We sell pool equipment online. Many of our customers have a private pool with a flat or gently sloping floor and no wish to buy a mains-powered robot. They want to lower a cordless robotic pool cleaner into the water, let it clean the floor by itself, and take it out without getting wet. It must sink unaided, turn back at walls, and stop when it leaves the water. The owner sets its course to suit round or rectangular pools, and empties it, without tools.

It travels by parcel, and returns cost us more than spares. Damaged outside pieces should be replaceable at home without disturbing anything watertight. Several of our brands will carry it, each in its own colours. It lives in chlorinated water and lies in the sun.

| Need | Target or limit |
|---|---|
| Volume | 50,000 a year |
| Factory cost | at most €60, without charger |
| Running time per charge | 75 min |
| Floor cleaned per charge | 70 m² |
| Floor slope | up to 10° |
| Water depth | 2 m, IP68 |
| Dirt held | 0.5 kg wet; grains of 0.2 mm and over |
| Mass, empty of water | at most 5 kg |
| Size as stored | at most 440 x 400 x 400 mm high |
| Lifting out, full of water | 150 N at any lifting point |
| Draining when lifted | within 10 s |
| Finger safety | a 5.6 mm child's finger probe cannot reach a motor-driven part |

## Design

### What sinking and lifting ask

The cleaner must weigh more than the water it displaces, yet no more than 5 kg. I plan for 4.5 kg and about 4.15 litres displaced, which leaves some 0.35 kg on the floor. Lifted out, it also carries water: 150 N less its own 44 N is about 11 litres. So it needs quick drains and a load path from the handle to the floor pan.

A watertight shell loses at once. A dome of this size holds over 10 litres of air, and would need more than 10 kg to sink. The shell therefore floods, and only motors, battery and electronics sit in a small dry pod. Two steel bars of 25 x 125 x 10 mm, 491 g together, lie low in the floor pan; without them the margin in water is gone.

### Pushing with the water it cleans

Driven wheels need a pump for suction and a geared motor with its own wet seals for travel. At €60 I let the pump's exhaust push the cleaner, and the wheels run free.

One propeller run backwards would suck through its nozzle and blow dirt out of the inlets. One pump with a swinging duct needs an actuator. Two side by side push off centre: 4.9 N at 35 mm turns the cleaner with 0.17 N m. So two propellers stand on one line, one for each direction. Their motors' cases end 59 mm apart, and the 37 mm wide battery sits between them. The nozzle mouths are 372 mm apart, inside the 398 mm over the wheels.

I estimate 13 m³/h. Through the 58 mm nozzle that is 3.6 l/s at 1.37 m/s, or 4.9 N. The open flap turns the jet up by as much as 35°, which leaves about 4.0 N forward. Drag at 18 m/min is about 2.8 N (½ x 1000 x 0.30² x 0.9 x 0.07 m²), and bringing the intake water up to that speed takes 1.1 N (3.6 x 0.30). A 10° slope adds 0.6 N, which slows the cleaner to about 16.5 m/min. That is without wheel friction, and needs a tank test.

Each motor is a brushed 12 V type, 40 W in, 0.08 N m at 3,000 rpm, or 25 W at the shaft. The estimated flow takes all of the rated torque; the 0.25 N m peak covers starting. The 62 mm propeller sits directly on the shaft, so there is no reducer, and the motor's ball bearings carry the thrust.

A flap in each mouth shuts the idle nozzle, which would otherwise let unfiltered water in. Each nozzle collar turns by hand to ±40°, with a click every 20°, and so sets the course.

### Knowing that it has met a wall

A timer set for a 12 m crossing runs 40 s. In a 4 m pool it would push at the wall for 27 s of that. Bumpers need moving pieces at both ends. I use one fin on top, which the passing water lays over by up to 25° and a weight rights. At travelling speed the drag is about 0.24 N at 107 mm, or 26 N mm. The 75 g stainless weight, 22 mm under the pivot, gives 6 N mm in water at full lean. When travel stops, the fin rises. A magnet on its rocker is read through the pod's wall, so the fin needs no seal.

The fin snaps in from above. It can be packed loose, and a broken one is a posted spare.

### The dry pod

The pod is PC-ABS: a 70 mm barrel with a battery box on top. At 2 m the lid's flat roof, 77 mm across and 3 mm thick, sees 0.36 x 0.02 MPa x 77² / 3² = 4.7 MPa. Face O-rings close the lid and both ends. Two lip seals run on each 4 mm shaft.

A motor sheds about 15 W. In a plastic end it would keep that heat, so its face lies on a 1.5 mm stainless plate which the water touches through windows in the end cap.

The bought pack is 3S2P lithium-ion, 11.1 V and 5.2 Ah. All leads stay inside the pod, with loops that let the lid lift while plugged in; there are no hoses. A ring round the charging socket is the switch: its magnet works a reed inside. Two stainless pins on the lid sense water and cut the motors when dry. Air vents opening from 238 mm above the floor let the water rise round these pins.

### From the floor to the filter

Two inlets, each 25 x 110 mm and 11 mm above the floor, pass 3.6 l/s at 0.66 m/s. Sand of 1 mm sinks at about 0.15 m/s, so it is carried up. Hinged flaps keep it in the tub, which holds about 1.8 litres. Above lies a 180 µm polyester mesh in a PP frame. Four chimneys in the frame let out air that a wet mesh would hold. Silicone flaps under the tub and barrels open when the cleaner is lifted.

### A cover that lifts off and still carries the load

Two side clips release the whole cover, and the filter then lifts out. Lifted full, each clip carries up to 75 N on six ribs: 75 / (6 x 1.6 x 2.6) = 3 MPa of bearing. How far the clip bends open under that load must be tested, against 2.6 mm of catch.

The grip's lip passes its load through two screwed legs to the body. The cord's bar spans 9 mm with a section of 4 x 6 mm: 150 x 9 / 4 over 24 mm³ is 14 MPa, against some 45 for ASA. A bar 4.2 mm high would have only 11.8 mm³ and see 29 MPa, which leaves too little in hand for lifting. The cord ends in a hollow float.

Spine and side panels are separate mouldings, so each brand gets its colours from the same moulds.

### Making 50,000 a year

At this volume moulds pay, and snaps and cored screw holes come free with them. The shell is ASA for sun and chlorine. Wheels are PP with a TPE tread moulded on, running on acetal pins with 0.4 mm of play, wet by the pool. Cages are PC and propellers glass-filled PP. Steep walls have draft, and side holes are kept to slides. The end plates are stamped, the contact pins headed, and the ballast is sawn bar shut in welded pockets. Motors, pack, seals, magnets and screws are bought.

### Order of assembly, and service

Seals, plates and motors go on the end caps, and these on the pod. Battery and wired lid follow, then a leak test. Propellers and cages go on; the cages snap to the end caps. Spine and panels are screwed to the body from inside, and two foam-lined straps hold the pod up in it. Collars and fin come last. The floor pan gets its ballast, flaps, rollers, brush and wheels, then the filter and the cover.

At home the owner can change filter and fin without opening the pod. The battery needs a workshop: the pod comes out, and six lid screws are undone.

### Check against the brief

- **Volume:** met by the chosen processes: at about a minute a shot, one mould makes the 200,000 wheels in 3,300 hours.
- **Cost:** not costed; parts and assembly must be priced against the €60. Jet drive, brushed motors without gears, and snaps serve it.
- **75 min:** to be tested. 57.7 Wh at 40 W gives 87 min, but charging stops near 4.1 V a cell, which takes most of the margin.
- **70 m²:** to be tested. 0.11 m x 18 m/min x 75 min is 149 m², about two passes on a random course.
- **10° slope and turning at walls:** to be tested.
- **2 m, IP68:** to be tested, above all the shaft seals as they wear.
- **Dirt:** 0.5 kg is met: as wet sand it fills about 0.3 litres of the tub's 1.8. Holding back all grains of 0.2 mm is missed: the mesh stops them, but the four air chimneys are open holes of 2.5 mm beside it. The frame's rim may also lift about 1.3 mm under suction. How much dirt gets past is to be tested. The chimneys must open outside the shell instead of above the mesh, and the rim needs a soft lip; sinking must be tested with both, and so must lifting, when the water above the mesh may press dirt out through the chimneys.
- **Mass:** met on the estimate, 4.5 kg against 5 kg. Sinking unaided is to be tested: the small weight in water must be trimmed in a tank.
- **Size:** met, 398 x 358 x 352 mm with the fin upright, against 440 x 400 x 400 mm.
- **150 N:** to be tested, at the grip's lip, at the clips and in the hollow float. The lip's bending must first be worked out. The cord's bar carries it at 14 MPa.
- **Draining:** about 8 s estimated, to be tested.
- **Finger probe:** met with the cover on or off; the nozzle guard's slots are 5.1 mm, and the cage's inlet slots 5.0 mm at most. Inlet slots of 5.7 mm would pass the probe with the cover off, and leave only the dry-pin cut-out to protect there. The narrower slots cost about an eighth of the area, so the flow must be measured, and the 10° slope tested with these slots: 3% less flow takes about 0.2 N off the thrust.
- **Stopping out of the water:** to be tested, with the pins still wet.
- **Outside spares:** missed for the switch ring and the charging socket, whose screws are inside the pod. The side panels unscrew with the pod in place; for the spine the pod comes out, still sealed. The socket's plate is 39 mm across and the ring's bore 35 mm, so the plate must shrink to let the ring snap on from above. It also holds the ring down, so the ring then needs a catch of its own on the lid's neck. That plate seals the pod: may a workshop change the socket?
- **Course, emptying and colours:** met, with five nozzle settings, two hand clips and separate panels.
- **Taking it out dry:** missed. The cord is drawn about 1.1 m long, but from 2 m down its float needs 1.8 m to reach the surface. It must be longer than that.
- **Parcel, chlorine and sun:** not shown. The packed cleaner needs a drop test, and the plastics an ageing test in pool water and sun.

Still to be drawn into the model below:

1. Filter frame, and its chimneys' way out through the shell: this holds up release.
2. Switch ring and socket plate, with the buyer's answer on the socket: all are due before release.
3. Longer cord, due by then too.

design.py (build123d, millimetres) builds the pieces and their assembly, and ends with product, the parts list, where each made piece names the folder of its shop programs. Its other words: bodies: what moves as one, the first standing still; joins: how the copies of a body hold; joints: a tree, each at 0 in the pose drawn; after: joints that move first; holds_by: the pair that keeps a setting, or hand, or load; stops: copies that meet at the end of a range; followers: pushed along until they touch; rolls: how it runs on the floor; cables: drawn only; order: each copy with the way it comes from, and how far; show: about six seconds of the product at work; comes_out: pulls right out; along: threaded on before the wire is fixed; beside: lies by the product; limbs: a latch, tab or flap that bends as part of its piece; yearly: how many are made in a year; spec: the ratings, loads, sizes and flows of such a product; drives: what moves each axis; tools: tool points with their payload. Part 1 of 3:

FILE: design.py
"""Cordless jet-driven pool floor cleaner: x along the travel, y across, z up."""

import math
from functools import cache

from build123d import *


WALL, SKIN, DRAFT, FINE_DRAFT, PLAY = 2.5, 2.2, 1, 0.6, 0.2
SIDES = (-1, 1)
CORNERS = [(sx, sy) for sx in SIDES for sy in SIDES]
PILOT_29, PILOT_35, CLEAR_29, CLEAR_35 = 1.15, 1.4, 1.6, 1.9  # radii for tapping screws 2.9 and 3.5
DIRECTOR_W, DIRECTOR_H, DIRECTOR_FLANK = 0.6, 0.3, 42  # the energy director of an ultrasonic seam, drawn into the face that it melts into

# Wheels
WHEEL_R, TREAD_W, AXLE_X, WHEEL_Y = 64, 36, 135, 141
AXLE_Z = WHEEL_R
RIM_R, SPOKES, SPOKE_W, TREAD_BLOCKS = 58.5, 5, 11, 52
CAP_R = 10.5
BEAD_Z, HUB_FLOOR, CAP_BORE = TREAD_W / 2, 27, 9.6
JOURNAL_R, JOURNAL_FLARE, SHANK_R, SHANK_FLAT, AXLE_BORE, EAR_Y = 7, 0.27, 6, 4.6, (3.7, 4.3), 118

# Barrels, chassis and body
BARREL_R, FLARE_R, FLARE_Y, COLLAR_R, END_Y = 53, 56.5, 130, 59, 138.6
SEAM_Z, SIDE_Y = 68, 129
FLOOR_Z, TUB_X, TUB_Y, TUB_R, TUB_TOP = 22, 116, 112, 12, 65.5
EAR_W, EAR_TOP = 24, 75
SEAT_PLAY, LEAD_IN, TAB_X, TAB_Y, TAB_TOP = 0.6, 4, 67, 119, 78  # the cover finds its place from 4 mm aside
KEYS, KEY_Y, KEY_TOP = [(-38, -1), (38, 1)], 115.6, 80  # x and side of the two keys that let the filter down only the right way
INLET_X, INLET_L, INLET_W, INLET_FOOT, INLET_TOP = 84, 25, 110, 11, 40
DOOR_X, DOOR_Z, DOOR_POST_Y, DOOR_OPEN, DOOR_HEEL, DOOR_HEEL_Y = 102, 42.4, 64, 70, 7, 30
TRUNNION_R, KEEPER_OFFSET = 2, 5.2
ROLLER_X, ROLLER_Z, ROLLER_R, ROLLER_W = 158, 19, 15, 8
ROLLER_SCREW_Y = 12
BALLAST_X, BALLAST_SIZE, BALLAST_PLAY, BALLAST_WALL, BALLAST_STEP = 51, (25, 125, 10), 0.4, 1.8, 1.2
PEG_X, PEG_Y, SPRUE_HOLE = 13, 26, 6
DRAIN_SLOT, DRAIN_FLAP, SCREEN, SCREEN_R = (12, 18), (8.5, 26, 78), (17, 76), 3  # from the pegs: a slot's x and y; the flap's x, length and width
SUMP_Y, SUMP_Z = 66, 14  # the drain under each barrel
WEEP_HOLES = [(113, 55.6), (126, 56.3)]  # y, and the barrel's radius there
BRUSH_L, BRUSH_SCREW_Y, BRUSH_BACK, BRUSH_BARBS = 180, 98, (4, 6), (-70, -25, 25, 70)
MESH_Z, MESH_T, MESH_R = 76, 0.3, 28
FILTER_PLAY, FILTER_SKIRT, FILTER_RIB_TOP, KEEL_L, KEEL_TOP = 0.6, 4, 85.3, 116, 91.2
AIR_HOLE, AIR_INSET, AIR_TOP = 2.5, 6.5, 92  # the filter's air vents
RIB_XS = (-50, 0, 50)

# Dome: half length, half width and top; how full its plan, side view and end view are (2 is an ellipse)
DOME_L, DOME_W, DOME_TOP, DOME_FULL = 183, 138, 250, (2.8, 2.8, 4.4)
DOME_LEVELS = [-0.26, -0.13, *(math.sin(math.radians(a)) for a in (0, 8, 16, 24, 32, 40, 48, 56, 63, 70, 76, 81, 85, 87.5, 89))]
FACET_Y, FACET_LEAN, SKIRT_Z = 135.5, 3, 31
SPINE_Y, SPINE_LEAN, SPINE_SINK, SPINE_BEVEL, SPINE_TIP, SEAM_GAP = 41, 3, 2, 9, 108, 0.4
BODY_INSET = SPINE_SINK + SKIN + 0.3
ARCH = ((40, 55), (140, 66))  # y and radius of the wheel arches
CLIP_X, CLIP_SLIT, CLIP_ROOT = 29.5, 2, 61
HOOK_Z, HOOK_X, HOOK_W, HOOK_PLAY = 35.5, 20, 14, 0.5
CATCH_Y, CATCH, RAMP_Y = 132.5, 2.6, 130.3
FINGER_W, FINGER_Y, FINGER_TOP = 24, 119.5, 44  # the recess behind each clip's edge
SKIRT_SCREW_X, SKIRT_SCREW_Z, SKIRT_SEAT = 20, 78, 124  # two screws hold each panel just above its clip
GRIP_X, GRIP_L, GRIP_W, GRIP_R, GRIP_BLEND = -77, 29, 121, 12, 4
GRIP_SKIRT_Z, GRIP_FLOOR, GRIP_REACH, GRIP_ROOM_W = 223, 200, 25, 68  # the fingers' room under and behind the lip
GRIP_LIP, GRIP_SCREWS = 4, [(-95, -37.5), (-95, 37.5)]  # the bar that the fingers lift by, and the screws at its ends
GRIP_DRAINS = (-27, -4, 19)
EYE_X, EYE_R, EYE_FLOOR = -46, 10.5, 234.5
KNOB_X, KNOB_R, KNOB_TOP, KNOB_TURN, KNOB_OFF, WELL_R = 12, 27, 255, 120, 60, 35
PANEL_SCREWS = [(-118, 68), (-58, 82), (58, 82), (118, 68)]
SPINE_SCREWS = [(sx * x, sy * y) for x, y in ((52, 27), (134, 20)) for sx, sy in CORNERS]
BOSS_DEPTH = 13

# Fin
FIN_X, FIN_Z, FIN_STEM_Y, FIN_LEAN, FIN_T = 10, 193, 90, 25, 4
WINDOW_L, WINDOW_Y, WINDOW_Z, CHEEK_DEPTH = 52, (80, 109), (238, 207), 8
POCKET_Y, POCKET_FLOOR, CHEEK_Y, CHEEK_FLOOR = (59.5, 105), 155, (84, 104), 198
WEIGHT_R, WEIGHT_L, WEIGHT_EDGE, WEIGHT_DROP, WEIGHT_Y = 10, 30, 0.8, 22, 70
FIN_MAGNET_Z, SOCKET_TOP, SOCKET_FLOOR, CATCH_Z = 15, 30, 5, 10  # over the pivot
FIN_MAGNET, MAGNET_FACE, MAGNET_SUNK = (10, 4), POCKET_Y[0] + 0.8, 1.2
FIN_PIN_Y, FIN_PIN_L = 53, 60  # shut in between a rib of the body and the fin panel
FIN_RIBS = [262 + 15 * k for k in range(6)]

# Jets
JET_Z, MOUTH_X, NOZZLE_R, NOZZLE_BORE, NOZZLE_TURN = 127, 186, 38, 29, 40
NOZZLE_SETTINGS = range(-NOZZLE_TURN, NOZZLE_TURN + 1, 20)
SEAT_X, FLAP_R, LUG_Y = 184, 31.5, 10
BROW_X, BROW_SLOPE = 163, 22
NOZZLE_ROOT, FLAP_OPEN, FLAP_HEEL = 130, 55, 7
HINGE_X, HINGE_Z = 187.2, -26
FLAP_PIN_SEAT, FLAP_PIN_PLAY = 0.96, 1.12
DUCT_R, CAGE_END, SPIGOT_R, CAGE_LUG_X, LUG_T = 32.3, 165, 34.6, 124, 3
GRID_X, GRID_PITCH, GRID_SLOT, GRID_ROWS = 101, 7.4, 4.3, ((6, 10), (19, 11), (32.5, 11))  # y and width of each row; draft opens the slots to 5.0 at the skin, too narrow for a child's finger
STOP_X, STOP_FLAT, STOP_FLOOR, SLEEVE_D, SLEEVE_L = 139, 34.7, 27.9, 5, 3.5
DETENT_X, DETENT_W, NOTCH_R, NOTCH = 145, 6, 3, 0.7  # the nozzle clicks in at each tick of its scale
GUARD_RINGS, GUARD_VANES, GUARD_L = [6.6 * k for k in range(1, 5)], 6, 6
PROP_X, PROP_L, PROP_R, PROP_PITCH, BLADES, BLADE_ARC = 116, 14, 31, 42, 3, 84

# Sealed pod
POD_R, POD_X, POD_WALL, FLANGE_T, BOLT_R, CAP_T, INSERT_SEAT = 35, 88, 3, 4.4, 42, 3.5, 1.96
BOX_L, BOX_W, BOX_R, BOX_TOP, LID_FLANGE, LID_TOP = 88, 100, 14, 168, 4, 231
STRAP_X, STRAP_W, STRAP_TOP, TOWER_Y, LINER_T, LINER_GAP = 70, 12, 182, 46, 2, 1.4
MOTOR_PLATE_T, CAP_GROOVE, HUB_GROOVE, CAP_WINDOW = 1.5, (33.8, 36.8), (15.9, 18.1), (19.6, 29)  # inner and outer radii
POD_END = POD_X - MOTOR_PLATE_T
MOTOR_R, MOTOR_L, MOTOR_SCREW, MOTOR_BOSS = 19, 57, 12.5, 6.5  # 555 motor face: two M3 at 25, boss 13
SHAFT_R, NOSE_R, SHAFT_FLAT, WASHER_T = 2, 1.5, 1.1, 0.5
SEAL_X, SEAL_R, SEAL_L = POD_X + 6.5, 5, 4  # DIN 3760 bore of 10 for two seals 4 x 10 x 4
CELL_R, PACK_W, PACK_Z, PAD_T, PAD_R = 9.25, 69, 132, 4, 3  # 18650 cells
CRADLE_Z, CRADLE_TOP, CRADLE_SCREWS = 144, 191.9, [(27, 39), (-27, -39)]
BOARD_L, BOARD_W, BOARD_R, BOARD_T, BOARD_Z, BOARD_HOLE = 73, 85, 7, 1.6, 221, (29, 35)
BOARD_SLOT = (17, 0, 10.5)  # x, y and diameter of the hole for the lid's leads
PLATE_R, SHROUD, SHROUD_TOP, SHROUD_SLOT = 19.5, (12, 22), 267, 2.5
NECK_R, NECK_TOP, PLATE_T = 17.2, 251, 3
PIN_Y, LAMP_X, PLATE_SCREWS, MAGNET_R = 4, 10, [(-5.5, 6.8), (-5.5, -6.8)], 22.3
NECK_BORE, GLAND, GLAND_DEPTH = 14.2, 1.15, 2.2  # the socket plate's spigot, and the room for its O-ring
PIN_R, PIN_L, PIN_COLLAR, PIN_TAIL, CRIMP_R, CRIMP_L = 1.5, 10, 1.2, 5, 0.9, 4.5
WATER_PINS, TURRET, POT_R, POT_DEPTH = [(-28, 26), (-28, -26)], 3, 3.4, 2.2

# Float and cord
FLOAT_AT, FLOAT_TURN, FLOAT_EYE = (-316, -186), 205, 35
FLOAT_W = 8.5
FLOAT_T, FLOAT_WALL = 10, 2.2
BEAD_AT, BEAD_WAY, CORD_D = (3, 110, 239), (0.5, 0.75, -0.45), 2.5


def tan(degrees):
    return math.tan(math.radians(degrees))


def polar(r, degrees):
    return r * math.cos(math.radians(degrees)), r * math.sin(math.radians(degrees))


def post(x, y, root, tip, r, draft=FINE_DRAFT):
    """A round boss or core pin along z, of radius r at its tip; it thickens toward its root."""
    height, plane = abs(tip - root), Plane((x, y, root), (1, 0, 0), (0, 0, tip - root))
    return Solid.make_cone(r + height * tan(draft), r, height, plane) if draft else Solid.make_cylinder(r, height, plane)


def pilot(x, y, mouth, floor, r):
    """A tapping screw's cored hole along z; it narrows by half a degree from its mouth."""
    return post(x, y, mouth, floor, r + 0.05 - abs(floor - mouth) * tan(0.55), 0.55)


def outline(length, width, r=0):
    face = Face.make_rect(length, width)
    return face.fillet_2d(r, face.vertices()) if r else face


def pad(x, y, length, width, root, tip, r=0, draft=DRAFT, at=None):
    """A rib, block or pocket along z that narrows from its root to its tip; its sizes hold at the height `at`, or at the tip."""
    grow = abs((tip if at is None else at) - root) * tan(draft)
    face = Plane((x, y, root), (1, 0, 0), (0, 0, tip - root)) * outline(length + 2 * grow, width + 2 * grow, r and r + grow)
    return Solid.extrude_taper(face, (0, 0, tip - root), draft) if draft else Solid.extrude(face, (0, 0, tip - root))


def rod(start, end, r, end_r=None):
    """A cylinder or cone between two points."""
    way = Vector(end) - Vector(start)
    plane = Plane(start, z_dir=way)
    return Solid.make_cone(r, end_r, way.length, plane) if end_r else Solid.make_cylinder(r, way.length, plane)


def prism(points, way):
    return Solid.extrude(Face(Wire.make_polygon(points)), way)


def slab(x0, x1, y0, y1, z0, z1):
    return Solid.make_box(abs(x1 - x0), abs(y1 - y0), abs(z1 - z0), Plane((min(x0, x1), min(y0, y1), min(z0, z1))))


# ---------------------------------------------------------------- the dome's form


def dome_plan(z, inset):
    """Half length and half width of the dome at height z, `inset` under its skin."""
    rise = max(z - AXLE_Z, 0) / (DOME_TOP - inset - AXLE_Z)
    lean = inset + (z - AXLE_Z) * tan(DRAFT)
    return [(size - lean) * max(1 - rise**2, 1e-12) ** (1 / full) for size, full in zip((DOME_L, DOME_W), DOME_FULL[1:])]


def on_dome(start, way, inset):
    """Where a line from a point inside leaves the dome."""
    near, far = 0, 2 * DOME_L
    while far - near > 1e-4:
        step = (near + far) / 2
        point = Vector(start) + Vector(way) * step
        a, b = dome_plan(point.Z, inset)
        inside = point.Z < DOME_TOP - inset and abs(point.X / a) ** DOME_FULL[0] + abs(point.Y / b) ** DOME_FULL[0] < 1
        near, far = (step, far) if inside else (near, step)
    return point


def facet_y(z, inset=0):
    return FACET_Y - inset - (z - SKIRT_Z) * tan(FACET_LEAN)


def spine_y(z):
    return SPINE_Y + (DOME_TOP - z) * tan(SPINE_LEAN)


def between(half_width):
    """All that lies between two leaning planes, one on each side."""
    low, high = 0, DOME_TOP + 10
    return prism([(-200, side * half_width(z), z) for side, z in ((-1, low), (1, low), (1, high), (-1, high))], (400, 0, 0))


@cache
def dome(inset):
    """The solid under the skin, lofted through its plan sections, with a flat facet on each side."""
    unit = [polar(1, 11.25 * k) for k in range(17)]
    unit = [[v / (abs(c) ** DOME_FULL[0] + abs(s) ** DOME_FULL[0]) ** (1 / DOME_FULL[0]) for v in (c, s)] for c, s in unit]
    sections = []
    for level in DOME_LEVELS:
        z = AXLE_Z + level * (DOME_TOP - inset - AXLE_Z)
        a, b = dome_plan(z, inset)
        sections.append(Wire([Edge.make_spline([(side * a * u, side * b * v, z) for u, v in unit], [(0, way * b * math.pi / 16, 0) for way in (side, -side)], parameters=list(range(17)), scale=False) for side in SIDES]))
    return (Solid.make_loft(sections) & between(lambda z: facet_y(z, inset))).solid()


def boss_foot(x, y, inset):
    """Height of the foot of a screw boss that hangs under a cover."""
    return round(on_dome((x, y, AXLE_Z), (0, 0, 1), inset).Z) - BOSS_DEPTH


def cover_bosses(places, inset):
    return [post(x, y, DOME_TOP, foot := boss_foot(x, y, inset), 3.4) - pilot(x, y, foot - 1, foot + 11.5, PILOT_35) for x, y in places]


def arches():
    (y0, r0), (y1, r1) = ARCH
    return [rod((sx * AXLE_X, sy * y0, AXLE_Z), (sx * AXLE_X, sy * y1, AXLE_Z), r0, r1) for sx, sy in CORNERS]


@cache
def spine_plan(gap):
    """All that lies within the spine's edges, which are blended into the grip's two ears."""
    strip = between(lambda z: spine_y(z) + gap)
    crown = slab(-200, 200, -DOME_W, DOME_W, GRIP_FLOOR, DOME_TOP + 5)
    with BuildPart() as part:
        add(strip & crown)
        add(pad(GRIP_X, 0, GRIP_L + 6 + 2 * gap, GRIP_W + 6 + 2 * gap, GRIP_FLOOR, DOME_TOP + 5, GRIP_R + 3 + gap, at=240))
        fillet([edge for edge in edges() if abs(edge.center().X - GRIP_X) < GRIP_L and abs(edge.center().Y) < SPINE_Y + 4 and edge.bounding_box().size.Z > 1], GRIP_BLEND - gap)
        add(strip - crown)
    return part.part


@cache
def barrel(inset):
    """An end barrel about the y axis: waisted, with a collar beside each wheel."""
    flare, collar, step, end = FLARE_R - inset, COLLAR_R - inset, FLARE_Y + 2.5 + inset / 2, END_Y + 5
    with BuildPart() as part:
        with BuildSketch():
            with BuildLine():
                Spline((flare, -FLARE_Y - inset / 2), (BARREL_R - inset, 0), (flare, FLARE_Y + inset / 2))
                Polyline((flare, FLARE_Y + inset / 2), (collar, step), (collar, end), (0, end), (0, -end), (collar, -end), (collar, -step), (flare, -FLARE_Y - inset / 2))
            make_face()
        revolve(axis=Axis.Y)
    return part.part.solid()


def barrels(inset, up):
    """The halves of both barrels above (1) or below (-1) the seam, with drafted end walls."""
    half = pad(0, 0, 500, 2 * (END_Y - inset), SEAM_Z - up * inset, SEAM_Z + up * 70, at=SEAM_Z)
    return [(Pos(sx * AXLE_X, 0, AXLE_Z) * Rot(0, 90 * up, 0) * barrel(inset) & half).solid() for sx in SIDES]


# ---------------------------------------------------------------- covers


def panel_hooks(side):
    """The clip's two hooks, with their lead-in below; between them its edge is free for a finger."""
    tip = CATCH_Y - CATCH
    section = ((FACET_Y, HOOK_Z), (tip, HOOK_Z), (tip, HOOK_Z - 1), (FACET_Y - 2.6, SKIRT_Z + 0.3), (FACET_Y, SKIRT_Z + 0.3))
    return [prism([(sx * HOOK_X - HOOK_W / 2, side * y, z) for y, z in section], (HOOK_W, 0, 0)) for sx in SIDES]


def skirt_seat(sx, side):
    """Where a panel's boss meets the body, with z pointing outward."""
    return Plane((sx * SKIRT_SCREW_X, side * SKIRT_SEAT, SKIRT_SCREW_Z), (1, 0, 0), (0, side, 0))


def window_funnel(wall):
    """The room between the fin window's two cheeks, which lean as the fin does; with a wall, the cheeks as well."""
    upper, lower = [Vector(FIN_X, y, z) for y, z in zip(WINDOW_Y, WINDOW_Z)]
    plane = Plane((upper + lower) / 2, (1, 0, 0), Vector(1, 0, 0).cross(lower - upper))
    section = [(way * (WINDOW_L / 2 + wall + (rise - 3) * tan(FIN_LEAN)), -40, rise) for way, rise in ((-1, -CHEEK_DEPTH), (1, -CHEEK_DEPTH), (1, 20), (-1, 20))]
    return plane * prism(section, (0, 80, 0))


def fin_window():
    return pad(FIN_X, sum(WINDOW_Y) / 2, WINDOW_L + 1, WINDOW_Y[1] - WINDOW_Y[0], DOME_TOP, FIN_Z - 5, 6, at=220) & window_funnel(0)


@cache
def panel_blank(side):
    """A side panel's outline and inner face, before its skin is cut."""
    with BuildPart() as part:
        with BuildSketch(Plane.XZ):
            Polygon((-195, 66), (-71, 66), (-64.5, SKIRT_Z), (64.5, SKIRT_Z), (71, 66), (195, 66), (195, DOME_TOP + 5), (-195, DOME_TOP + 5), align=None)
            fillet(vertices().group_by(Axis.Y)[0], 15)
        extrude(amount=-side * (DOME_W + 10))
        add([spine_plan(SEAM_GAP), *arches()], mode=Mode.SUBTRACT)
        add([pad(sx * CLIP_X, side * FACET_Y, CLIP_SLIT, 12, SKIRT_Z - 1, CLIP_ROOT, draft=FINE_DRAFT) for sx in SIDES], mode=Mode.SUBTRACT)
        boss = facet_y(SKIRT_SCREW_Z) - SKIRT_SEAT
        inside = [*panel_hooks(side), *cover_bosses([(x, side * y) for x, y in PANEL_SCREWS], SKIN), *[skirt_seat(sx, side) * post(0, 0, boss, 0, 2.9) for sx in SIDES]]
        if side > 0:
            add(fin_window(), mode=Mode.SUBTRACT)
            inside.append(window_funnel(SKIN) & pad(FIN_X, sum(CHEEK_Y) / 2, 2 * WINDOW_L, CHEEK_Y[1] - CHEEK_Y[0], DOME_TOP, FIN_Z, at=220))
        add(dome(SKIN).cut(*inside), mode=Mode.SUBTRACT)
        add([skirt_seat(sx, side) * pilot(0, 0, -1, boss - 1.5, PILOT_29) for sx in SIDES], mode=Mode.SUBTRACT)
    return part.part


def panel(side):
    with BuildPart() as part:
        add(dome(0))
        add(panel_blank(side), mode=Mode.INTERSECT)
    return part.part


def make_side_panel():
    return panel(-1)


def make_fin_panel():
    return panel(1)


def spine_channel():
    """The sunk middle of the spine, between its bevelled edges."""
    sections = []
    for angle in range(6, 175, 7):
        x, z = polar(1, angle)
        way = Vector(x, 0, z)
        edge = spine_y(on_dome((0, SPINE_Y, AXLE_Z), way, 0).Z)
        left, foot, middle, other, right = [on_dome((0, y, AXLE_Z), way, inset) for y, inset in ((1 - edge, -0.4), (SPINE_BEVEL - edge, SPINE_SINK), (0, SPINE_SINK), (edge - SPINE_BEVEL, SPINE_SINK), (edge - 1, -0.4))]
        floor = Edge.make_spline([foot, middle, other], parameters=[0, 1, 2])
        sections.append(Wire([floor, *Wire.make_polygon([other, right, right + way * 8, left + way * 8, left, foot], close=False).edges()]))
    return Solid.make_loft(sections)


def nozzle_ticks():
    """The scale that each nozzle is set by."""
    ticks = []
    for sx in SIDES:
        for angle in NOZZLE_SETTINGS:
            ends = [on_dome((0, y, JET_Z + z), (sx, 0, 0), SPINE_SINK - 0.35) for z, y in (polar(NOZZLE_R + 8, angle), polar(NOZZLE_R + 14, angle))]
            ticks.append(rod(*ends, 0.7))
    return ticks


def brows(inset):
    """The spine flares into a low hood over each nozzle."""
    r, length = NOZZLE_R + 3.2 - inset, 16
    return [rod((sx * (BROW_X - length), 0, JET_Z), (sx * BROW_X, 0, JET_Z), r + length * tan(BROW_SLOPE), r) for sx in SIDES]


@cache
def spine_outside():
    with BuildPart() as part:
        add(dome(0))
        add(spine_plan(0), mode=Mode.INTERSECT)
        add(spine_channel(), mode=Mode.SUBTRACT)
        add(brows(0))
        add(nozzle_ticks(), mode=Mode.SUBTRACT)
        add([post(KNOB_X, 0, DOME_TOP + 5, LID_TOP, WELL_R, DRAFT), post(EYE_X, 0, DOME_TOP + 5, LID_TOP, EYE_R + 0.5, DRAFT)], mode=Mode.SUBTRACT)
        add(pad(GRIP_X, 0, GRIP_L, GRIP_W, DOME_TOP + 5, GRIP_FLOOR, GRIP_R, at=240), mode=Mode.SUBTRACT)
    return part.part


@cache
def spine_room():
    skirt = pad(GRIP_X + (SKIN - GRIP_LIP) / 2, 0, GRIP_L + SKIN + GRIP_LIP, GRIP_W + 2 * SKIN, DOME_TOP + 5, GRIP_SKIRT_Z, GRIP_R + SKIN, at=240)
    skirt = skirt.fillet(1.5, skirt.edges().group_by(Axis.Z)[0])
    # two legs take the lifting force from the grip's lip straight down to the body
    legs = [post(x, y, DOME_TOP, GRIP_FLOOR, 3.4) for x, y in GRIP_SCREWS]
    grip = skirt.fuse(*legs).cut(*[pilot(x, y, GRIP_FLOOR - 1, GRIP_SKIRT_Z + 4, PILOT_35) for x, y in GRIP_SCREWS])
    return dome(SPINE_SINK + SKIN).fuse(*brows(WALL)).cut(grip, *cover_bosses(SPINE_SCREWS, SPINE_SINK + SKIN))


@cache
def spine_ends():
    """What is cut from the spine's two ends: an arch over each nozzle, and all below the tips beside it."""
    r, tip = NOZZLE_R + 1, SPINE_TIP
    with BuildPart() as part:
        with BuildSketch(Plane.YZ):
            with BuildLine():
                ThreePointArc((-r, JET_Z + 1), (0, JET_Z + r), (r, JET_Z + 1))
                Polyline((r, JET_Z + 1), (r + 1, tip), (70, tip), (70, 0), (-70, 0), (-70, tip), (-r - 1, tip), (-r, JET_Z + 1))
            make_face()
        extrude(amount=200, both=True)
    return part.part


def make_spine():
    with BuildPart() as part:
        add(spine_outside())
        add(spine_ends(), mode=Mode.SUBTRACT)
        add(spine_room(), mode=Mode.SUBTRACT)
    return part.part


# ---------------------------------------------------------------- body

COVER_SEATS = [(x, side * y, boss_foot(x, y, SKIN)) for x, y in PANEL_SCREWS for side in SIDES] + [(x, y, boss_foot(x, y, SPINE_SINK + SKIN)) for x, y in SPINE_SCREWS]
SCREW_SEATS = COVER_SEATS + [(x, y, GRIP_FLOOR) for x, y in GRIP_SCREWS]
TOWERS = [(sx * x, sy * TOWER_Y, z) for x, z in ((STRAP_X, STRAP_TOP), (CAGE_LUG_X, JET_Z + LUG_T / 2)) for sx, sy in CORNERS]
TOWER_SCREW = 12  # depth of a tower's pilot hole
POCKET_L = round(2 * (WEIGHT_DROP * math.sin(math.radians(FIN_LEAN)) + WEIGHT_R + 2), 1)  # its walls stop the fin's weight
EYE_SLOT = (6, 9, EYE_FLOOR + 5)  # length, width and top of the opening under the rope bar
VENT_TURNS, VENT_L, VENT_W, VENT_SILL = (130, -50), 11, 12, 238  # the crown's two air vents, round the power ring's well
POCKET_DRAIN = (FIN_X, sum(POCKET_Y) / 2)


def body_wells(wall):
    """The wells in the body's top; with a wall, the shapes that they have inside."""
    top, grow = DOME_TOP + 5, 2 * wall
    wells = [post(x, y, top, z - wall, 4.2 + wall) for x, y, z in COVER_SEATS]
    wells += [post(KNOB_X, 0, top, LID_TOP + WALL - wall, WELL_R - 0.6 + wall, DRAFT), post(EYE_X, 0, top, EYE_FLOOR - wall, EYE_R + wall, DRAFT)]
    wells.append(pad(GRIP_X - 4, 0, GRIP_L + 13.5 + grow, GRIP_W + 6 + grow, top, GRIP_FLOOR - wall, GRIP_R + 3 + wall, at=GRIP_FLOOR))
    wells.append(pad(GRIP_X - GRIP_REACH, 0, GRIP_L + 2 * GRIP_LIP + grow, GRIP_ROOM_W + grow, top, GRIP_FLOOR - wall, 6 + wall, at=GRIP_FLOOR))
    # channels that the panels' lowest bosses slide down, and room for the fin window's cheeks
    wells += [pad(sx * SKIRT_SCREW_X, side * (SKIRT_SEAT + 10), 8 + grow, 20 + grow, FIN_Z, SKIRT_SCREW_Z - 4.5 - wall, 0.8 + wall, FINE_DRAFT, SKIRT_SCREW_Z) for sx, side in CORNERS]
    wells.append(pad(FIN_X, POCKET_Y[1] - 12, WINDOW_L + 5 + grow, 24 + grow, top, CHEEK_FLOOR - wall, 2 + wall, FINE_DRAFT, at=FIN_Z - WEIGHT_DROP))
    wells.append(pad(FIN_X, sum(POCKET_Y) / 2, POCKET_L + grow, POCKET_Y[1] - POCKET_Y[0] + grow, top, POCKET_FLOOR - wall, 2 + wall, FINE_DRAFT, at=FIN_Z - WEIGHT_DROP))
    return wells


def nozzle_hole(sx, less=0):
    return rod((sx * 225, 0, JET_Z), (sx * 135, 0, JET_Z), NOZZLE_R + 1 - less, NOZZLE_R + 0.1 - less)


def eye_slot():
    return pad(EYE_X, 0, *EYE_SLOT[:2], LID_TOP - 1, EYE_SLOT[2])


def vents():
    """Notches in the wall of the power ring's well, under the spine's rim. The crown's air bubbles out through them, so that the water rises round the pod's two pins."""
    return [Pos(KNOB_X, 0) * Rot(0, 0, turn) * pad(WELL_R + 1.5, 0, VENT_L, VENT_W, DOME_TOP, VENT_SILL, 2, 5) for turn in VENT_TURNS]


def fin_pin_hole():
    return rod((FIN_X, FIN_PIN_Y, FIN_Z), (FIN_X, FACET_Y + 30, FIN_Z), 1.97)


def skirt_hole(sx, side):
    return skirt_seat(sx, side) * post(0, 0, -WALL - 0.3, 2 * DOME_W - SKIRT_SEAT, CLEAR_29, 0)


def ear_flanks(sx, play):
    """The slanted sides of the axle ears at one end, which lead the cover into place."""
    slope, top = LEAD_IN / (EAR_TOP - SEAM_Z), EAR_TOP + play
    section = [(sx * AXLE_X + way * ((EAR_W + LEAD_IN) / 2 + play - (z - SEAM_Z) * slope), -200, z) for way, z in ((-1, SEAM_Z - 1), (1, SEAM_Z - 1), (1, top), (-1, top))]
    return prism(section, (0, 400, 0))


def pod_guides():
    """Ribs under the roof that take the pod's lid between them, with a lead-in below."""
    foot, inset = LID_TOP - 11, 1.5 + (LID_TOP - BOX_TOP) * tan(DRAFT) - 0.3
    length, width = BOX_L - 2 * inset, BOX_W - 2 * inset
    ribs = [pad(sx * (length / 2 + 2.5), sy * 17, 8, 1.6, DOME_TOP, foot) for sx, sy in CORNERS] + [pad(-15, side * (width / 2 + 2.5), 1.6, 8, DOME_TOP, foot) for side in SIDES]
    return [rib.cut(pad(0, 0, length, width, foot - 1, DOME_TOP + 1, at=LID_TOP), pad(0, 0, length, width, foot - 1, foot + 5, draft=30)) for rib in ribs]


@cache
def body_room():
    with BuildPart() as part:
        add(dome(BODY_INSET + WALL))
        split(bisect_by=Plane.XY.offset(SEAM_Z - WALL))
        add(barrels(WALL, 1))
        add(body_wells(WALL), mode=Mode.SUBTRACT)
        add([post(x, y, DOME_TOP, z, 4.8) for x, y, z in TOWERS], mode=Mode.SUBTRACT)
        add(pod_guides(), mode=Mode.SUBTRACT)
        # a rib that stops the fin's pin, and ribs that hold the filter down
        add(pad(FIN_X, FIN_PIN_Y + 1.5, 1.6, 6, DOME_TOP, FIN_Z - 5, draft=FINE_DRAFT), mode=Mode.SUBTRACT)
        add([pad(x, side * (SIDE_Y - 2), 1.2, 12, FIN_Z - 25, SEAM_Z, draft=0.5) for x in RIB_XS for side in SIDES], mode=Mode.SUBTRACT)
    return part.part


def make_body():
    with BuildPart() as part:
        add(dome(BODY_INSET))
        split(bisect_by=Plane.XY.offset(SEAM_Z))
        add(barrels(0, 1))
        add(body_wells(0), mode=Mode.SUBTRACT)
        # the bar that the cord is tied to; it stands up into the spine's hole, clear of its edge
        add(pad(EYE_X, 0, 4, 2 * EYE_R + 0.4, EYE_FLOOR - 1, EYE_SLOT[2] + 6))
        add(body_room(), mode=Mode.SUBTRACT)
        add(eye_slot(), mode=Mode.SUBTRACT)
        add([nozzle_hole(sx) for sx in SIDES] + [fin_pin_hole()] + [skirt_hole(sx, side) for sx, side in CORNERS], mode=Mode.SUBTRACT)
        add([post(x, y, z + 1, z - WALL - 1, CLEAR_35, 0) for x, y, z in SCREW_SEATS], mode=Mode.SUBTRACT)
        add([post(x, y, DOME_TOP, z + TOWER_SCREW, 2.8) + post(x, y, z - 1, z + TOWER_SCREW + 1, PILOT_35, 0) for x, y, z in TOWERS], mode=Mode.SUBTRACT)
        # the opening for the power ring, the marks for off and on, and the grip's drain
        add(post(KNOB_X, 0, LID_TOP - 1, LID_TOP + WALL + 1, KNOB_R + 0.6, 0), mode=Mode.SUBTRACT)
        add([post(KNOB_X + x, y, DOME_TOP, LID_TOP + WALL - 0.8, 1.3) for x, y in (polar(WELL_R - 4, KNOB_OFF + turn + 180) for turn in (0, KNOB_TURN))], mode=Mode.SUBTRACT)
        add([post(GRIP_X, y, GRIP_FLOOR + 1, GRIP_FLOOR - WALL - 1, 1.5, 0) for y in GRIP_DRAINS], mode=Mode.SUBTRACT)
        # air vents in the crown, and the drain that lets sand out of the fin's pocket
        add(vents() + [post(*POCKET_DRAIN, POCKET_FLOOR + 1, POCKET_FLOOR - WALL - 1, 2, 0)], mode=Mode.SUBTRACT)
        # notches for the chassis' axle ears
        add([ear_flanks(sx, SEAT_PLAY) for sx in SIDES], mode=Mode.SUBTRACT)
    return part.part


# ---------------------------------------------------------------- chassis

DOOR_SCREWS = [(sx * (DOOR_X + KEEPER_OFFSET), sy * DOOR_POST_Y) for sx, sy in CORNERS]
DOOR_POST_TOP = DOOR_Z + TRUNNION_R + PLAY
ROLLER_SCREWS = [(sx * (ROLLER_X - KEEPER_OFFSET), sy * ROLLER_SCREW_Y) for sx, sy in CORNERS]
ROLLER_SEAT = ROLLER_Z - TRUNNION_R - PLAY
BALLAST_POCKET = [size + 2 * BALLAST_PLAY for size in BALLAST_SIZE[:2]]
BALLAST_TOP = FLOOR_Z + WALL + BALLAST_SIZE[2] + BALLAST_STEP  # the pocket's rim
BLADES_UP = [(sx * TAB_X, side, TAB_Y, TAB_TOP) for sx, side in CORNERS] + [(x, side, KEY_Y, KEY_TOP) for x, side in KEYS]
TURNS = [Rot(0, 0, 180), Rot(0, 0, 0)]  # the end at -x, and the end at +x
TUB_DRAINS = [turn * Pos(PEG_X, 0, FLOOR_Z) for turn in TURNS]
BARREL_DRAINS = [turn * Pos(AXLE_X - DRAIN_FLAP[0], SUMP_Y, SUMP_Z) for turn in TURNS]


def tub(inset):
    """The middle of the chassis, between the barrels."""
    foot = SIDE_Y - inset - (SEAM_Z - FLOOR_Z - inset) * tan(DRAFT)
    with BuildPart() as part:
        with BuildSketch(Plane.YZ):
            Polygon((-foot, FLOOR_Z + inset), (foot, FLOOR_Z + inset), (SIDE_Y - inset + inset * tan(DRAFT), SEAM_Z + inset), (inset - SIDE_Y - inset * tan(DRAFT), SEAM_Z + inset), align=None)
            fillet(vertices().group_by(Axis.Y)[0], 13 - inset)
        extrude(amount=AXLE_X, both=True)
    return part.part


def roller_wells(wall):
    """Under each barrel: the roller's slot, its trunnions' groove, and the seat for two screw heads."""
    grow, wells = 2 * wall, []
    for sx in SIDES:
        wells.append(pad(sx * ROLLER_X, 0, 2 * ROLLER_R + 3 + grow, ROLLER_W + 1 + grow, 0, ROLLER_Z + ROLLER_R + 1.5 + wall, 1 + wall))
        wells.append(pad(sx * ROLLER_X, 0, 2 * (TRUNNION_R + PLAY) + grow, 2 * ROLLER_SCREW_Y + 8 + grow, 0, ROLLER_Z + TRUNNION_R + PLAY + wall, draft=FINE_DRAFT))
        wells.append(pad(sx * (ROLLER_X - 3), 0, 17 + grow, 2 * ROLLER_SCREW_Y + 12 + grow, 0, ROLLER_SEAT + wall, 4 + wall))
    return wells


def sumps(wall):
    """The flat recess under each barrel that its drain flap lies in."""
    x, length, width = DRAIN_FLAP
    return [place * pad(x, 0, length + 3 + 2 * wall, width + 3 + 2 * wall, -SUMP_Z, wall, 5 + wall) for place in BARREL_DRAINS]


def finger_recesses(wall):
    return [pad(0, side * (FINGER_Y + 10), FINGER_W + 2 * wall, 20 + 2 * wall, FLOOR_Z - 1, FINGER_TOP + wall, 3 + wall) for side in SIDES]


def catch_ramp(side):
    """All that lies outside the ramp that the clip's hooks ride down."""
    foot = HOOK_Z + HOOK_PLAY
    ramp = prism([(-2 * CLIP_X, side * y, z) for y, z in ((CATCH_Y, foot), (RAMP_Y, SEAM_Z), (200, SEAM_Z), (200, foot))], (4 * CLIP_X, 0, 0))
    return ramp & pad(0, 0, 2 * CLIP_X, 500, SEAM_Z, foot, draft=3)


def blade(x, side, inner, top):
    """The part of a rib that stands above the seam: it centres the body, and has a lead-in."""
    face = facet_y(SEAM_Z, BODY_INSET + WALL) - SEAT_PLAY
    section = ((inner - 1, SEAM_Z), (face, SEAM_Z), (face - 0.2, SEAM_Z + 3), (face - LEAD_IN, top), (inner - 1, top))
    return pad(x, side * (inner + 8), 1.7, 16, SEAM_Z, top, draft=0.5, at=SEAM_Z) & prism([(x - 2, side * y, z) for y, z in section], (4, 0, 0))


def axle_hole(sx, sy):
    """Round in the end wall; in the inner ear two flats keep the pin's slit upright, where its prongs are stiff."""
    hole = rod((sx * AXLE_X, sy * (END_Y + 60), AXLE_Z), (sx * AXLE_X, sy * (EAR_Y - 2), AXLE_Z), SHANK_R + 0.03)
    return hole.cut(*[slab(sx * (AXLE_X - 9), sx * (AXLE_X + 9), 0, sy * (EAR_Y + 5), AXLE_Z + up * (SHANK_FLAT + 0.04), AXLE_Z + up * 9) for up in SIDES])


def sprue_hole():
    """Where the sprue is drilled out; the brush holder covers it."""
    return post(0, 0, FLOOR_Z, FLOOR_Z + WALL, SPRUE_HOLE / 2, 0)


@cache
def chassis_room():
    inner_floor = FLOOR_Z + WALL
    with BuildPart() as part:
        add([tub(WALL), *barrels(WALL, -1)])
        add(roller_wells(WALL) + sumps(WALL) + finger_recesses(WALL), mode=Mode.SUBTRACT)
        # the debris tub's wall, which carries the filter
        add(pad(0, 0, 2 * TUB_X, 2 * TUB_Y, 5, TUB_TOP, TUB_R, 0.5) - pad(0, 0, 2 * TUB_X - 3.2, 2 * TUB_Y - 3.2, SEAM_Z, 4, TUB_R - 1.6, 0.5, at=TUB_TOP), mode=Mode.SUBTRACT)
        add([pad(x, side * (TUB_Y + 13), 1.4, 17, FLOOR_Z, TUB_TOP, draft=0.5) for x in RIB_XS for side in SIDES], mode=Mode.SUBTRACT)
        add([pad(x, side * (inner + 8), 1.7, 16, FLOOR_Z, SEAM_Z, draft=0.5) for x, side, inner, _ in BLADES_UP], mode=Mode.SUBTRACT)
        # inlet necks, and the posts for the flaps' trunnions
        add([pad(sx * INLET_X, 0, INLET_L + 4, INLET_W + 4, FLOOR_Z, INLET_TOP, 4) for sx in SIDES], mode=Mode.SUBTRACT)
        add([pad(sx * DOOR_X, sy * DOOR_POST_Y, 9, 2.2, FLOOR_Z - 4, DOOR_POST_TOP, draft=FINE_DRAFT) for sx, sy in CORNERS], mode=Mode.SUBTRACT)
        add([post(x, y, FLOOR_Z - 6, DOOR_POST_TOP, 3.4) for x, y in DOOR_SCREWS], mode=Mode.SUBTRACT)
        # ribs that the flaps' heels land on, so that a flap can't stand up and stay open
        reach, drop = polar(DOOR_HEEL, DOOR_OPEN)
        add([pad(sx * (DOOR_X + reach - 3.5), sy * DOOR_HEEL_Y, 7, 1.8, FLOOR_Z - 4, DOOR_Z - drop, draft=FINE_DRAFT) for sx, sy in CORNERS], mode=Mode.SUBTRACT)
        # a pocket for each ballast bar
        outer = [size + 2 * BALLAST_WALL for size in BALLAST_POCKET]
        add([pad(sx * BALLAST_X, 0, *outer, FLOOR_Z, BALLAST_TOP, BALLAST_WALL + 0.6, FINE_DRAFT) - pad(sx * BALLAST_X, 0, *BALLAST_POCKET, BALLAST_TOP + 1, FLOOR_Z - 1, 0.6, FINE_DRAFT, BALLAST_TOP) for sx in SIDES], mode=Mode.SUBTRACT)
        # bosses for the rollers' screws and the brush
        add([post(x, y, 10, ROLLER_SEAT + 12.5, 3.4) for x, y in ROLLER_SCREWS], mode=Mode.SUBTRACT)
        add([post(0, side * BRUSH_SCREW_Y, FLOOR_Z, inner_floor + 7.5, 3.4) for side in SIDES], mode=Mode.SUBTRACT)
        # a box behind each end wall gives the axle pin its second support
        add([pad(sx * AXLE_X + way * (EAR_W / 2 - 1.5), sy * (EAR_Y + 12.5), 1.4, 21, 5, SEAM_Z - 1, draft=0.5) for sx, sy in CORNERS for way in SIDES], mode=Mode.SUBTRACT)
    return part.part


def make_chassis():
    with BuildPart() as part:
        add([tub(0), *barrels(0, -1)])
        add([pad(sx * INLET_X, 0, INLET_L + 5, INLET_W + 5, FLOOR_Z + 1, INLET_FOOT, 4.5) for sx in SIDES])
        # ribs that the cover's clips catch under
        add([pad(sx * HOOK_X + step, side * (SIDE_Y + 1), 1.6, 6, SEAM_Z, HOOK_Z + HOOK_PLAY, draft=0.5) - catch_ramp(side) for sx, side in CORNERS for step in (-5, 0, 5)])
        add(roller_wells(0) + sumps(0) + finger_recesses(0), mode=Mode.SUBTRACT)
        add(chassis_room(), mode=Mode.SUBTRACT)
        # axle ears, tabs that centre the body, and the filter's keys
        add([pad(sx * AXLE_X, sy * (END_Y - WALL / 2), 2 * EAR_W, WALL, SEAM_Z, EAR_TOP, at=SEAM_Z) & ear_flanks(sx, 0) for sx, sy in CORNERS])
        add([pad(sx * AXLE_X, sy * (EAR_Y + 1.2), EAR_W, 2.2, 10.5, EAR_TOP, draft=0.5) & Pos(sx * AXLE_X, 0, AXLE_Z) * barrel(1) for sx, sy in CORNERS])
        add([blade(*place) for place in BLADES_UP])
        add([axle_hole(sx, sy) for sx, sy in CORNERS], mode=Mode.SUBTRACT)
        for sx in SIDES:
            add(pad(sx * INLET_X, 0, INLET_L, INLET_W, INLET_FOOT - 1, INLET_TOP + 1, 2, 0.5), mode=Mode.SUBTRACT)
        add([pad(sx * DOOR_X, sy * DOOR_POST_Y, 2 * (TRUNNION_R + PLAY), 9, DOOR_POST_TOP + 1, DOOR_Z - TRUNNION_R - 0.1, draft=FINE_DRAFT) for sx, sy in CORNERS], mode=Mode.SUBTRACT)
        add([pilot(x, y, DOOR_POST_TOP + 1, FLOOR_Z - 0.5, PILOT_35) for x, y in DOOR_SCREWS], mode=Mode.SUBTRACT)
        add([pilot(x, y, ROLLER_SEAT - 1, ROLLER_SEAT + 10.5, PILOT_35) for x, y in ROLLER_SCREWS], mode=Mode.SUBTRACT)
        add([post(0, side * BRUSH_SCREW_Y, FLOOR_Z - 1, FLOOR_Z + 8, PILOT_35, 0) for side in SIDES], mode=Mode.SUBTRACT)
        # drain slots, holes for the drain flaps' pegs, and weep holes in the barrels
        openings = [shape for side in SIDES for shape in (pad(DRAIN_SLOT[0], side * DRAIN_SLOT[1], 10, 32, -1, WALL + 1, 3, 0), post(0, side * PEG_Y, -1, WALL + 1, 2, 0))]
        add([place * shape for place in TUB_DRAINS + BARREL_DRAINS for shape in openings], mode=Mode.SUBTRACT)
        add([post(sx * AXLE_X, sy * y, 0, 16, 1.5, 0) for sx, sy in CORNERS for y, _ in WEEP_HOLES], mode=Mode.SUBTRACT)
        add(sprue_hole(), mode=Mode.SUBTRACT)
    return part.part


def make_inlet_flap():
    """A ribbed door; its origin is on its hinge, and it covers the inlet toward -x."""
    length, width, under = DOOR_X - INLET_X + INLET_L / 2 + 2, INLET_W + 4, INLET_TOP - DOOR_Z
    with BuildPart() as part:
        add(pad(-(length + 2.6) / 2, 0, length - 2.6, width, 0, under, 2, at=0))
        add(pad(-length / 2, 0, length, width, 0, 2.4, 2, at=0))
        add([pad(-length / 2 - 0.8 + way * 7, y, 12.4, 35.6, 3, under + 1.6, 1, at=0) for way in SIDES for y in (-37.2, 0, 37.2)], mode=Mode.SUBTRACT)
        add(rod((0, -DOOR_POST_Y - 3.5, 0), (0, DOOR_POST_Y + 3.5, 0), TRUNNION_R))
        add([pad(DOOR_HEEL / 2 + 0.5, side * DOOR_HEEL_Y, DOOR_HEEL + 1, 12, 0, 2.4, at=0) for side in SIDES])
        # shoulders between the posts
        add([pad(-0.4, side * (DOOR_POST_Y - 3.2), 2.4, 3.2, 0, -3.4, at=0) for side in SIDES])
    return part.part


def make_guide_roller():
    half = ROLLER_W / 2
    with BuildPart() as part:
        with BuildSketch(Plane.XZ):
            Polygon((0, 0), (ROLLER_R, 0), (ROLLER_R - 0.2, half - 1), (ROLLER_R - 1.2, half), (ROLLER_R - 2.6, half), (ROLLER_R - 2.9, 0.9), (TRUNNION_R, 0.9), (TRUNNION_R - 0.13, ROLLER_SCREW_Y + 3.2), (TRUNNION_R - 0.5, ROLLER_SCREW_Y + 3.6), (0, ROLLER_SCREW_Y + 3.6), align=None)
        revolve(axis=Axis.Z)
        mirror(about=Plane.XY)
    return part.part


def make_drain_flap():
    """Suction holds it shut; the water's weight opens it. Its origin is between its two barbed pegs."""
    with BuildPart() as part:
        with BuildSketch():
            with Locations((DRAIN_FLAP[0], 0)):
                RectangleRounded(*DRAIN_FLAP[1:], 4)
        extrude(amount=-1.5)
        for side in SIDES:
            add([post(0, side * PEG_Y, 0, WALL + 0.1, 1.98, 0), rod((0, side * PEG_Y, WALL + 0.1), (0, side * PEG_Y, WALL + 4), 2.7, 1.2)])
    return part.part


def make_drain_screen():
    """Mesh over the tub's drain slots: the water leaves, the dirt stays."""
    with BuildPart() as part:
        with BuildSketch():
            RectangleRounded(*SCREEN, SCREEN_R)
        extrude(amount=MESH_T)
    return part.part


def make_ballast():
    with BuildPart() as part:
        Box(*BALLAST_SIZE, align=(Align.CENTER, Align.CENTER, Align.MIN))
    return part.part


def make_ballast_lid():
    """Welded ultrasonically on a ballast pocket, so that no water reaches the steel. Its origin is on the pocket's rim; its step holds the bar down."""
    length, width = BALLAST_POCKET
    with BuildPart() as part:
        add(pad(0, 0, length + 2 * BALLAST_WALL, width + 2 * BALLAST_WALL, 0, 2, BALLAST_WALL + 0.6, at=0))
        add(pad(0, 0, length - 0.1, width - 0.1, 0, -BALLAST_STEP, 1, 10, at=0))
        add(pad(0, 0, length - 3.4, width - 3.4, -BALLAST_STEP - 1, 0, 1, 3), mode=Mode.SUBTRACT)
        # an energy director in the middle of the seam
        with BuildSketch():
            for grow, mode in ((BALLAST_WALL + DIRECTOR_W, Mode.ADD), (BALLAST_WALL - DIRECTOR_W, Mode.SUBTRACT)):
                RectangleRounded(length + grow, width + grow, 0.6 + grow / 2, mode=mode)
        extrude(amount=DIRECTOR_H, dir=(0, 0, -1), taper=DIRECTOR_FLANK)
    return part.part


BARB_Z = -WALL - BRUSH_BACK[1] - 0.05


def brush_windows():
    """An opening over each pair of barbs."""
    return [pad(0, y, BRUSH_BACK[0] + 0.5, 10, 1, BARB_Z, draft=FINE_DRAFT) for y in BRUSH_BARBS]


def make_brush_holder():
    """A channel that the floor brush snaps into. Its origin is on the face that lies against the chassis' floor."""
    width, rim = BRUSH_BACK[0], BARB_Z - 1.6
    with BuildPart() as part:
        with BuildSketch():
            SlotOverall(2 * BRUSH_SCREW_Y + 13, 13, rotation=90)
        extrude(amount=-WALL, taper=DRAFT)
        add(pad(0, 0, width + 3.6, BRUSH_L + 4.4, -1, rim, 1))
        add([pad(0, 0, width + 0.1, BRUSH_L + 0.6, rim - 1, -WALL, draft=FINE_DRAFT), *brush_windows()], mode=Mode.SUBTRACT)
        barb = ((0.6, BARB_Z), (-0.5, BARB_Z), (-0.5, BARB_Z - 0.5), (0.2, rim), (0.6, rim))
        add([prism([(side * (width / 2 + x), y - 4, z) for x, z in barb], (0, 8, 0)) for side in SIDES for y in BRUSH_BARBS])
        with GridLocations(1, 2 * BRUSH_SCREW_Y, 1, 2):
            Hole(CLEAR_35)
    return part.part


def make_strip_brush():
    width, height = BRUSH_BACK
    with BuildPart() as part:
        Box(width, BRUSH_L, height, align=(Align.CENTER, Align.CENTER, Align.MAX))
        with GridLocations(1, 6, 1, 30):
            Box(2.6, 4.6, FLOOR_Z - WALL, align=(Align.CENTER, Align.CENTER, Align.MAX))
    return part.part


MESH_L, MESH_W = 2 * TUB_X - 9, 2 * TUB_Y - 9


AIR_VENTS = [(sx * (MESH_L / 2 - AIR_INSET), sy * (MESH_W / 2 - AIR_INSET)) for sx, sy in CORNERS]

def make_filter_frame():
    """An upturned tray on the tub's wall; its origin is on the mesh's underside.
    The body's ribs hold its two ears down, and under suction its keel and ribs bear on the pod."""
    seat, top, ribs, skirt = TUB_TOP - MESH_Z, 2.3, FILTER_RIB_TOP - MESH_Z, FILTER_PLAY + 2
    step_x, step_y, span = (MESH_L - 6) / 4, (MESH_W - 6) / 4, 2 * (SIDE_Y - WALL - 1.2)
    with BuildPart() as part:
        add([pad(0, 0, 2 * (TUB_X + skirt), 2 * (TUB_Y + skirt), seat, tip, TUB_R + skirt, at=seat) for tip in (seat - FILTER_SKIRT, seat + SKIN)])
        # two ears, and two finger tabs, which meet the body's ribs if the filter is laid crosswise
        add([pad(0, 0, 2 * RIB_XS[-1] + 12, span, seat, seat + SKIN, 3), pad(0, 0, span, FINGER_W, seat, seat + SKIN, 3)])
        add([pad(x, side * (KEY_Y + 9.4), 4.5, 20, seat + SKIN + 1, seat, 1) for x, side in KEYS], mode=Mode.SUBTRACT)
        add(pad(0, 0, MESH_L + 4.2, MESH_W + 4.2, seat, ribs, TUB_R - 2.4))
        add(pad(0, 0, 2 * (TUB_X + FILTER_PLAY), 2 * (TUB_Y + FILTER_PLAY), seat - FILTER_SKIRT - 1, seat, TUB_R + FILTER_PLAY, 8), mode=Mode.SUBTRACT)
        add([pad(0, 0, MESH_L, MESH_W, root, tip, TUB_R - 4.5) for root, tip in ((seat - 1, MESH_T), (ribs + 1, top))], mode=Mode.SUBTRACT)
        with BuildSketch(Plane.XY.offset(top)):
            with GridLocations(step_x, step_y, 4, 4):
                RectangleRounded(step_x - 4.5, step_y - 4.5, 4)
            RectangleRounded(MESH_L - 10, MESH_W - 10, MESH_R - 4.5, mode=Mode.INTERSECT)
        extrude(amount=-top, mode=Mode.SUBTRACT)
        add([rib for k in (-1, 0, 1) for rib in (pad(k * step_x, 0, 1.8, MESH_W + 1, top, ribs), pad(0, k * step_y, MESH_L + 1, 1.8, top, ribs))])
        add(pad(0, 0, KEEL_L, 1.8, ribs, KEEL_TOP - MESH_Z, at=ribs))
        # A wet mesh holds air: a chimney in each corner lets it out, so that the robot sinks
        add([post(x, y, top, AIR_TOP - MESH_Z, AIR_HOLE / 2 + 1.5, 1.5) for x, y in AIR_VENTS])
        add([post(x, y, 0, AIR_TOP - MESH_Z, AIR_HOLE / 2, 1.5) for x, y in AIR_VENTS], mode=Mode.SUBTRACT)
    return part.part


def make_filter_mesh():
    with BuildPart() as part:
        with BuildSketch():
            RectangleRounded(MESH_L - 1, MESH_W - 1, MESH_R)
        extrude(amount=MESH_T)
    return part.part


# ---------------------------------------------------------------- wheels


HUB_BOSS = WHEEL_Y - END_Y - 2 * PLAY  # it keeps the rim 2 mm off the shell
RIM_PROFILE = [(RIM_R - 0.2, 0), (RIM_R, BEAD_Z - 2), (RIM_R + 0.8, BEAD_Z - 1), (RIM_R + 0.8, BEAD_Z + 1), (RIM_R, BEAD_Z + 2), (RIM_R - 0.2, TREAD_W)]


def wheel_window():
    """The rounded opening between two spokes, about the x axis."""
    half, rim = 180 / SPOKES, RIM_R - 2.6
    apex = SPOKE_W / 2 / math.sin(math.radians(half))
    x, y = polar(rim, half - math.degrees(math.asin(SPOKE_W / 2 / rim)))
    face = Face(Wire([Edge.make_line((apex, 0), (x, -y)), Edge.make_three_point_arc((x, -y), (rim, 0), (x, y)), Edge.make_line((x, y), (apex, 0))]))
    face = face.fillet_2d(9, face.vertices().sort_by(Axis.X)[1:])
    return face.fillet_2d(5.5, face.vertices().sort_by(Axis.X)[:1])


def spoke_channel():
    """The groove that splits a spoke, about the x axis; it widens at the rim."""
    half, rim = SPOKE_W / 2 - 1.9, RIM_R - 3.4
    face = Face(Wire.make_polygon([(12.4, -half), (rim - 8, -half), (rim, -half - 4), (rim, half + 4), (rim - 8, half), (12.4, half)]))
    return face.fillet_2d(1, face.vertices())


@cache
def wheel_back():
    """The hollow behind the spokes, between hub and rim."""
    with BuildPart() as part:
        with BuildSketch(Plane.XZ):
            Polygon((9.5, -HUB_BOSS - 1), (9.9, HUB_FLOOR - 3), (15, HUB_FLOOR - 3), (24, 9), (RIM_R - 2.65, 4), (RIM_R - 2.5, -HUB_BOSS - 1), align=None)
        revolve(axis=Axis.Z)
    return part.part.solid()


def make_wheel():
    """About z, with its inner face on z = 0."""
    web, lip, bore = HUB_FLOOR + 1, TREAD_W - 2, JOURNAL_R + PLAY
    with BuildPart() as part:
        with BuildSketch(Plane.XZ):
            Polygon((bore, -HUB_BOSS), (10, -HUB_BOSS), (11, 0), *RIM_PROFILE, (CAP_BORE + 0.4, TREAD_W), (CAP_BORE, TREAD_W - 0.6), (CAP_BORE, lip), (CAP_BORE + 0.45, lip), (CAP_BORE + 0.38, HUB_FLOOR), (bore + JOURNAL_FLARE, HUB_FLOOR), align=None)
        revolve(axis=Axis.Z)
        add(wheel_back(), mode=Mode.SUBTRACT)
        for k in range(SPOKES):
            turn = 360 / SPOKES * k
            extrude(Pos(0, 0, TREAD_W) * Rot(0, 0, turn + 180 / SPOKES) * wheel_window(), amount=TREAD_W - 2, dir=(0, 0, -1), taper=DRAFT, mode=Mode.SUBTRACT)
            extrude(Pos(0, 0, TREAD_W) * Rot(0, 0, turn) * spoke_channel(), amount=TREAD_W - web, dir=(0, 0, -1), taper=DRAFT, mode=Mode.SUBTRACT)
            extrude(Pos(0, 0, 2) * Rot(0, 0, turn) * spoke_channel(), amount=web - 4.2, dir=(0, 0, 1), taper=DRAFT, mode=Mode.SUBTRACT)
    return part.part


def make_tread():
    """Moulded over the rim and keyed by its bead: two staggered rows of blocks."""
    with BuildPart() as part:
        with BuildSketch(Plane.XZ):
            with BuildLine():
                ThreePointArc((WHEEL_R - 1.6, 0), (WHEEL_R, BEAD_Z), (WHEEL_R - 1.6, TREAD_W))
                Polyline((WHEEL_R - 1.6, 0), *RIM_PROFILE, (WHEEL_R - 1.6, TREAD_W))
            make_face()
        revolve(axis=Axis.Z)
        for root, tip, start in ((-1, BEAD_Z - 1.5, 0), (TREAD_W + 1, BEAD_Z + 1.5, 180 / TREAD_BLOCKS)):
            groove = pad(WHEEL_R + 0.2, 0, 4.4, 2, root, tip, draft=1.5)
            add([Rot(0, 0, start + 360 / TREAD_BLOCKS * k) * groove for k in range(TREAD_BLOCKS)], mode=Mode.SUBTRACT)
    return part.part


AXLE_GRIP = END_Y - EAR_Y + 0.2


def make_axle_pin():
    """About z, with its shoulder on z = 0; its split tip snaps behind the chassis' inner ear. The journal tapers as the wheel's bore does."""
    head = WHEEL_Y - END_Y + HUB_FLOOR + 0.4
    with BuildPart() as part:
        with BuildSketch(Plane.XZ):
            Polygon((AXLE_BORE[0], -AXLE_GRIP - 4), (SHANK_R - 0.8, -AXLE_GRIP - 4), (SHANK_R + 0.6, -AXLE_GRIP - 0.8), (SHANK_R + 0.6, -AXLE_GRIP), (SHANK_R, -AXLE_GRIP), (SHANK_R, 0), (JOURNAL_R - 0.3, 0), (JOURNAL_R, 0.5), (JOURNAL_R + JOURNAL_FLARE, head), (9, head), (9, head + 2), (AXLE_BORE[1], head + 2), align=None)
        revolve(axis=Axis.Z)
        for side in SIDES:
            add(Rot(0, 90 * side, 0) * pad(side * (AXLE_GRIP / 2 + 6), 0, AXLE_GRIP + 6, 3, 8, 0), mode=Mode.SUBTRACT)
            add(slab(side * SHANK_FLAT, side * 8, -8, 8, -AXLE_GRIP - 5, -5), mode=Mode.SUBTRACT)
    return part.part


def make_hub_cap():
    with BuildPart() as part:
        with BuildSketch(Plane.XZ):
            with BuildLine():
                RadiusArc((0, 1.9), (CAP_R, 0.8), 50)
                Polyline((CAP_R, 0.8), (CAP_R, 0), (CAP_BORE - 0.05, 0), (CAP_BORE - 0.05, -2.05), (CAP_BORE + 0.38, -2.05), (CAP_BORE + 0.38, -3), (CAP_BORE - 0.5, -5), (CAP_BORE - 1.5, -5), (CAP_BORE - 1.6, 0), (0, 0), (0, 1.9))
            make_face()
        revolve(axis=Axis.Z)
    return part.part


# ---------------------------------------------------------------- jets: origins on the jet's axis, under the dome's middle


BORE_ENDS = ((NOZZLE_ROOT + 1.2, POD_R + 0.52), (CAGE_END + 1, SPIGOT_R + 0.22))  # x and radius of the collar's bore on the cage's spigot


def stop_slot():
    """The slot that lets the collar turn past the sleeve on its stop screw."""
    half, width = NOZZLE_TURN + math.degrees(math.asin(SLEEVE_D / 2 / (POD_R + 0.4))), SLEEVE_D + 2 * PLAY
    (z, y), r = polar(60, half), 30
    return prism([(STOP_X - width / 2, v, w) for v, w in ((0, -r + 2), (y * r / 60, -z * r / 60), (y, -z), (y, -80), (-y, -80), (-y, -z), (-y * r / 60, -z * r / 60))], (width, 0, 0))


def notch(start, end, r, depth):
    """A round bar along the top of the collar's bore, which reaches so deep into its wall."""
    (x0, r0), (x1, r1) = BORE_ENDS
    return rod(*[(x, 0, r0 + (r1 - r0) * (x - x0) / (x1 - x0) + depth - r) for x in (start, end)], r)


def hinge_hole(r):
    return rod((HINGE_X, -60, HINGE_Z), (HINGE_X, 60, HINGE_Z), r)
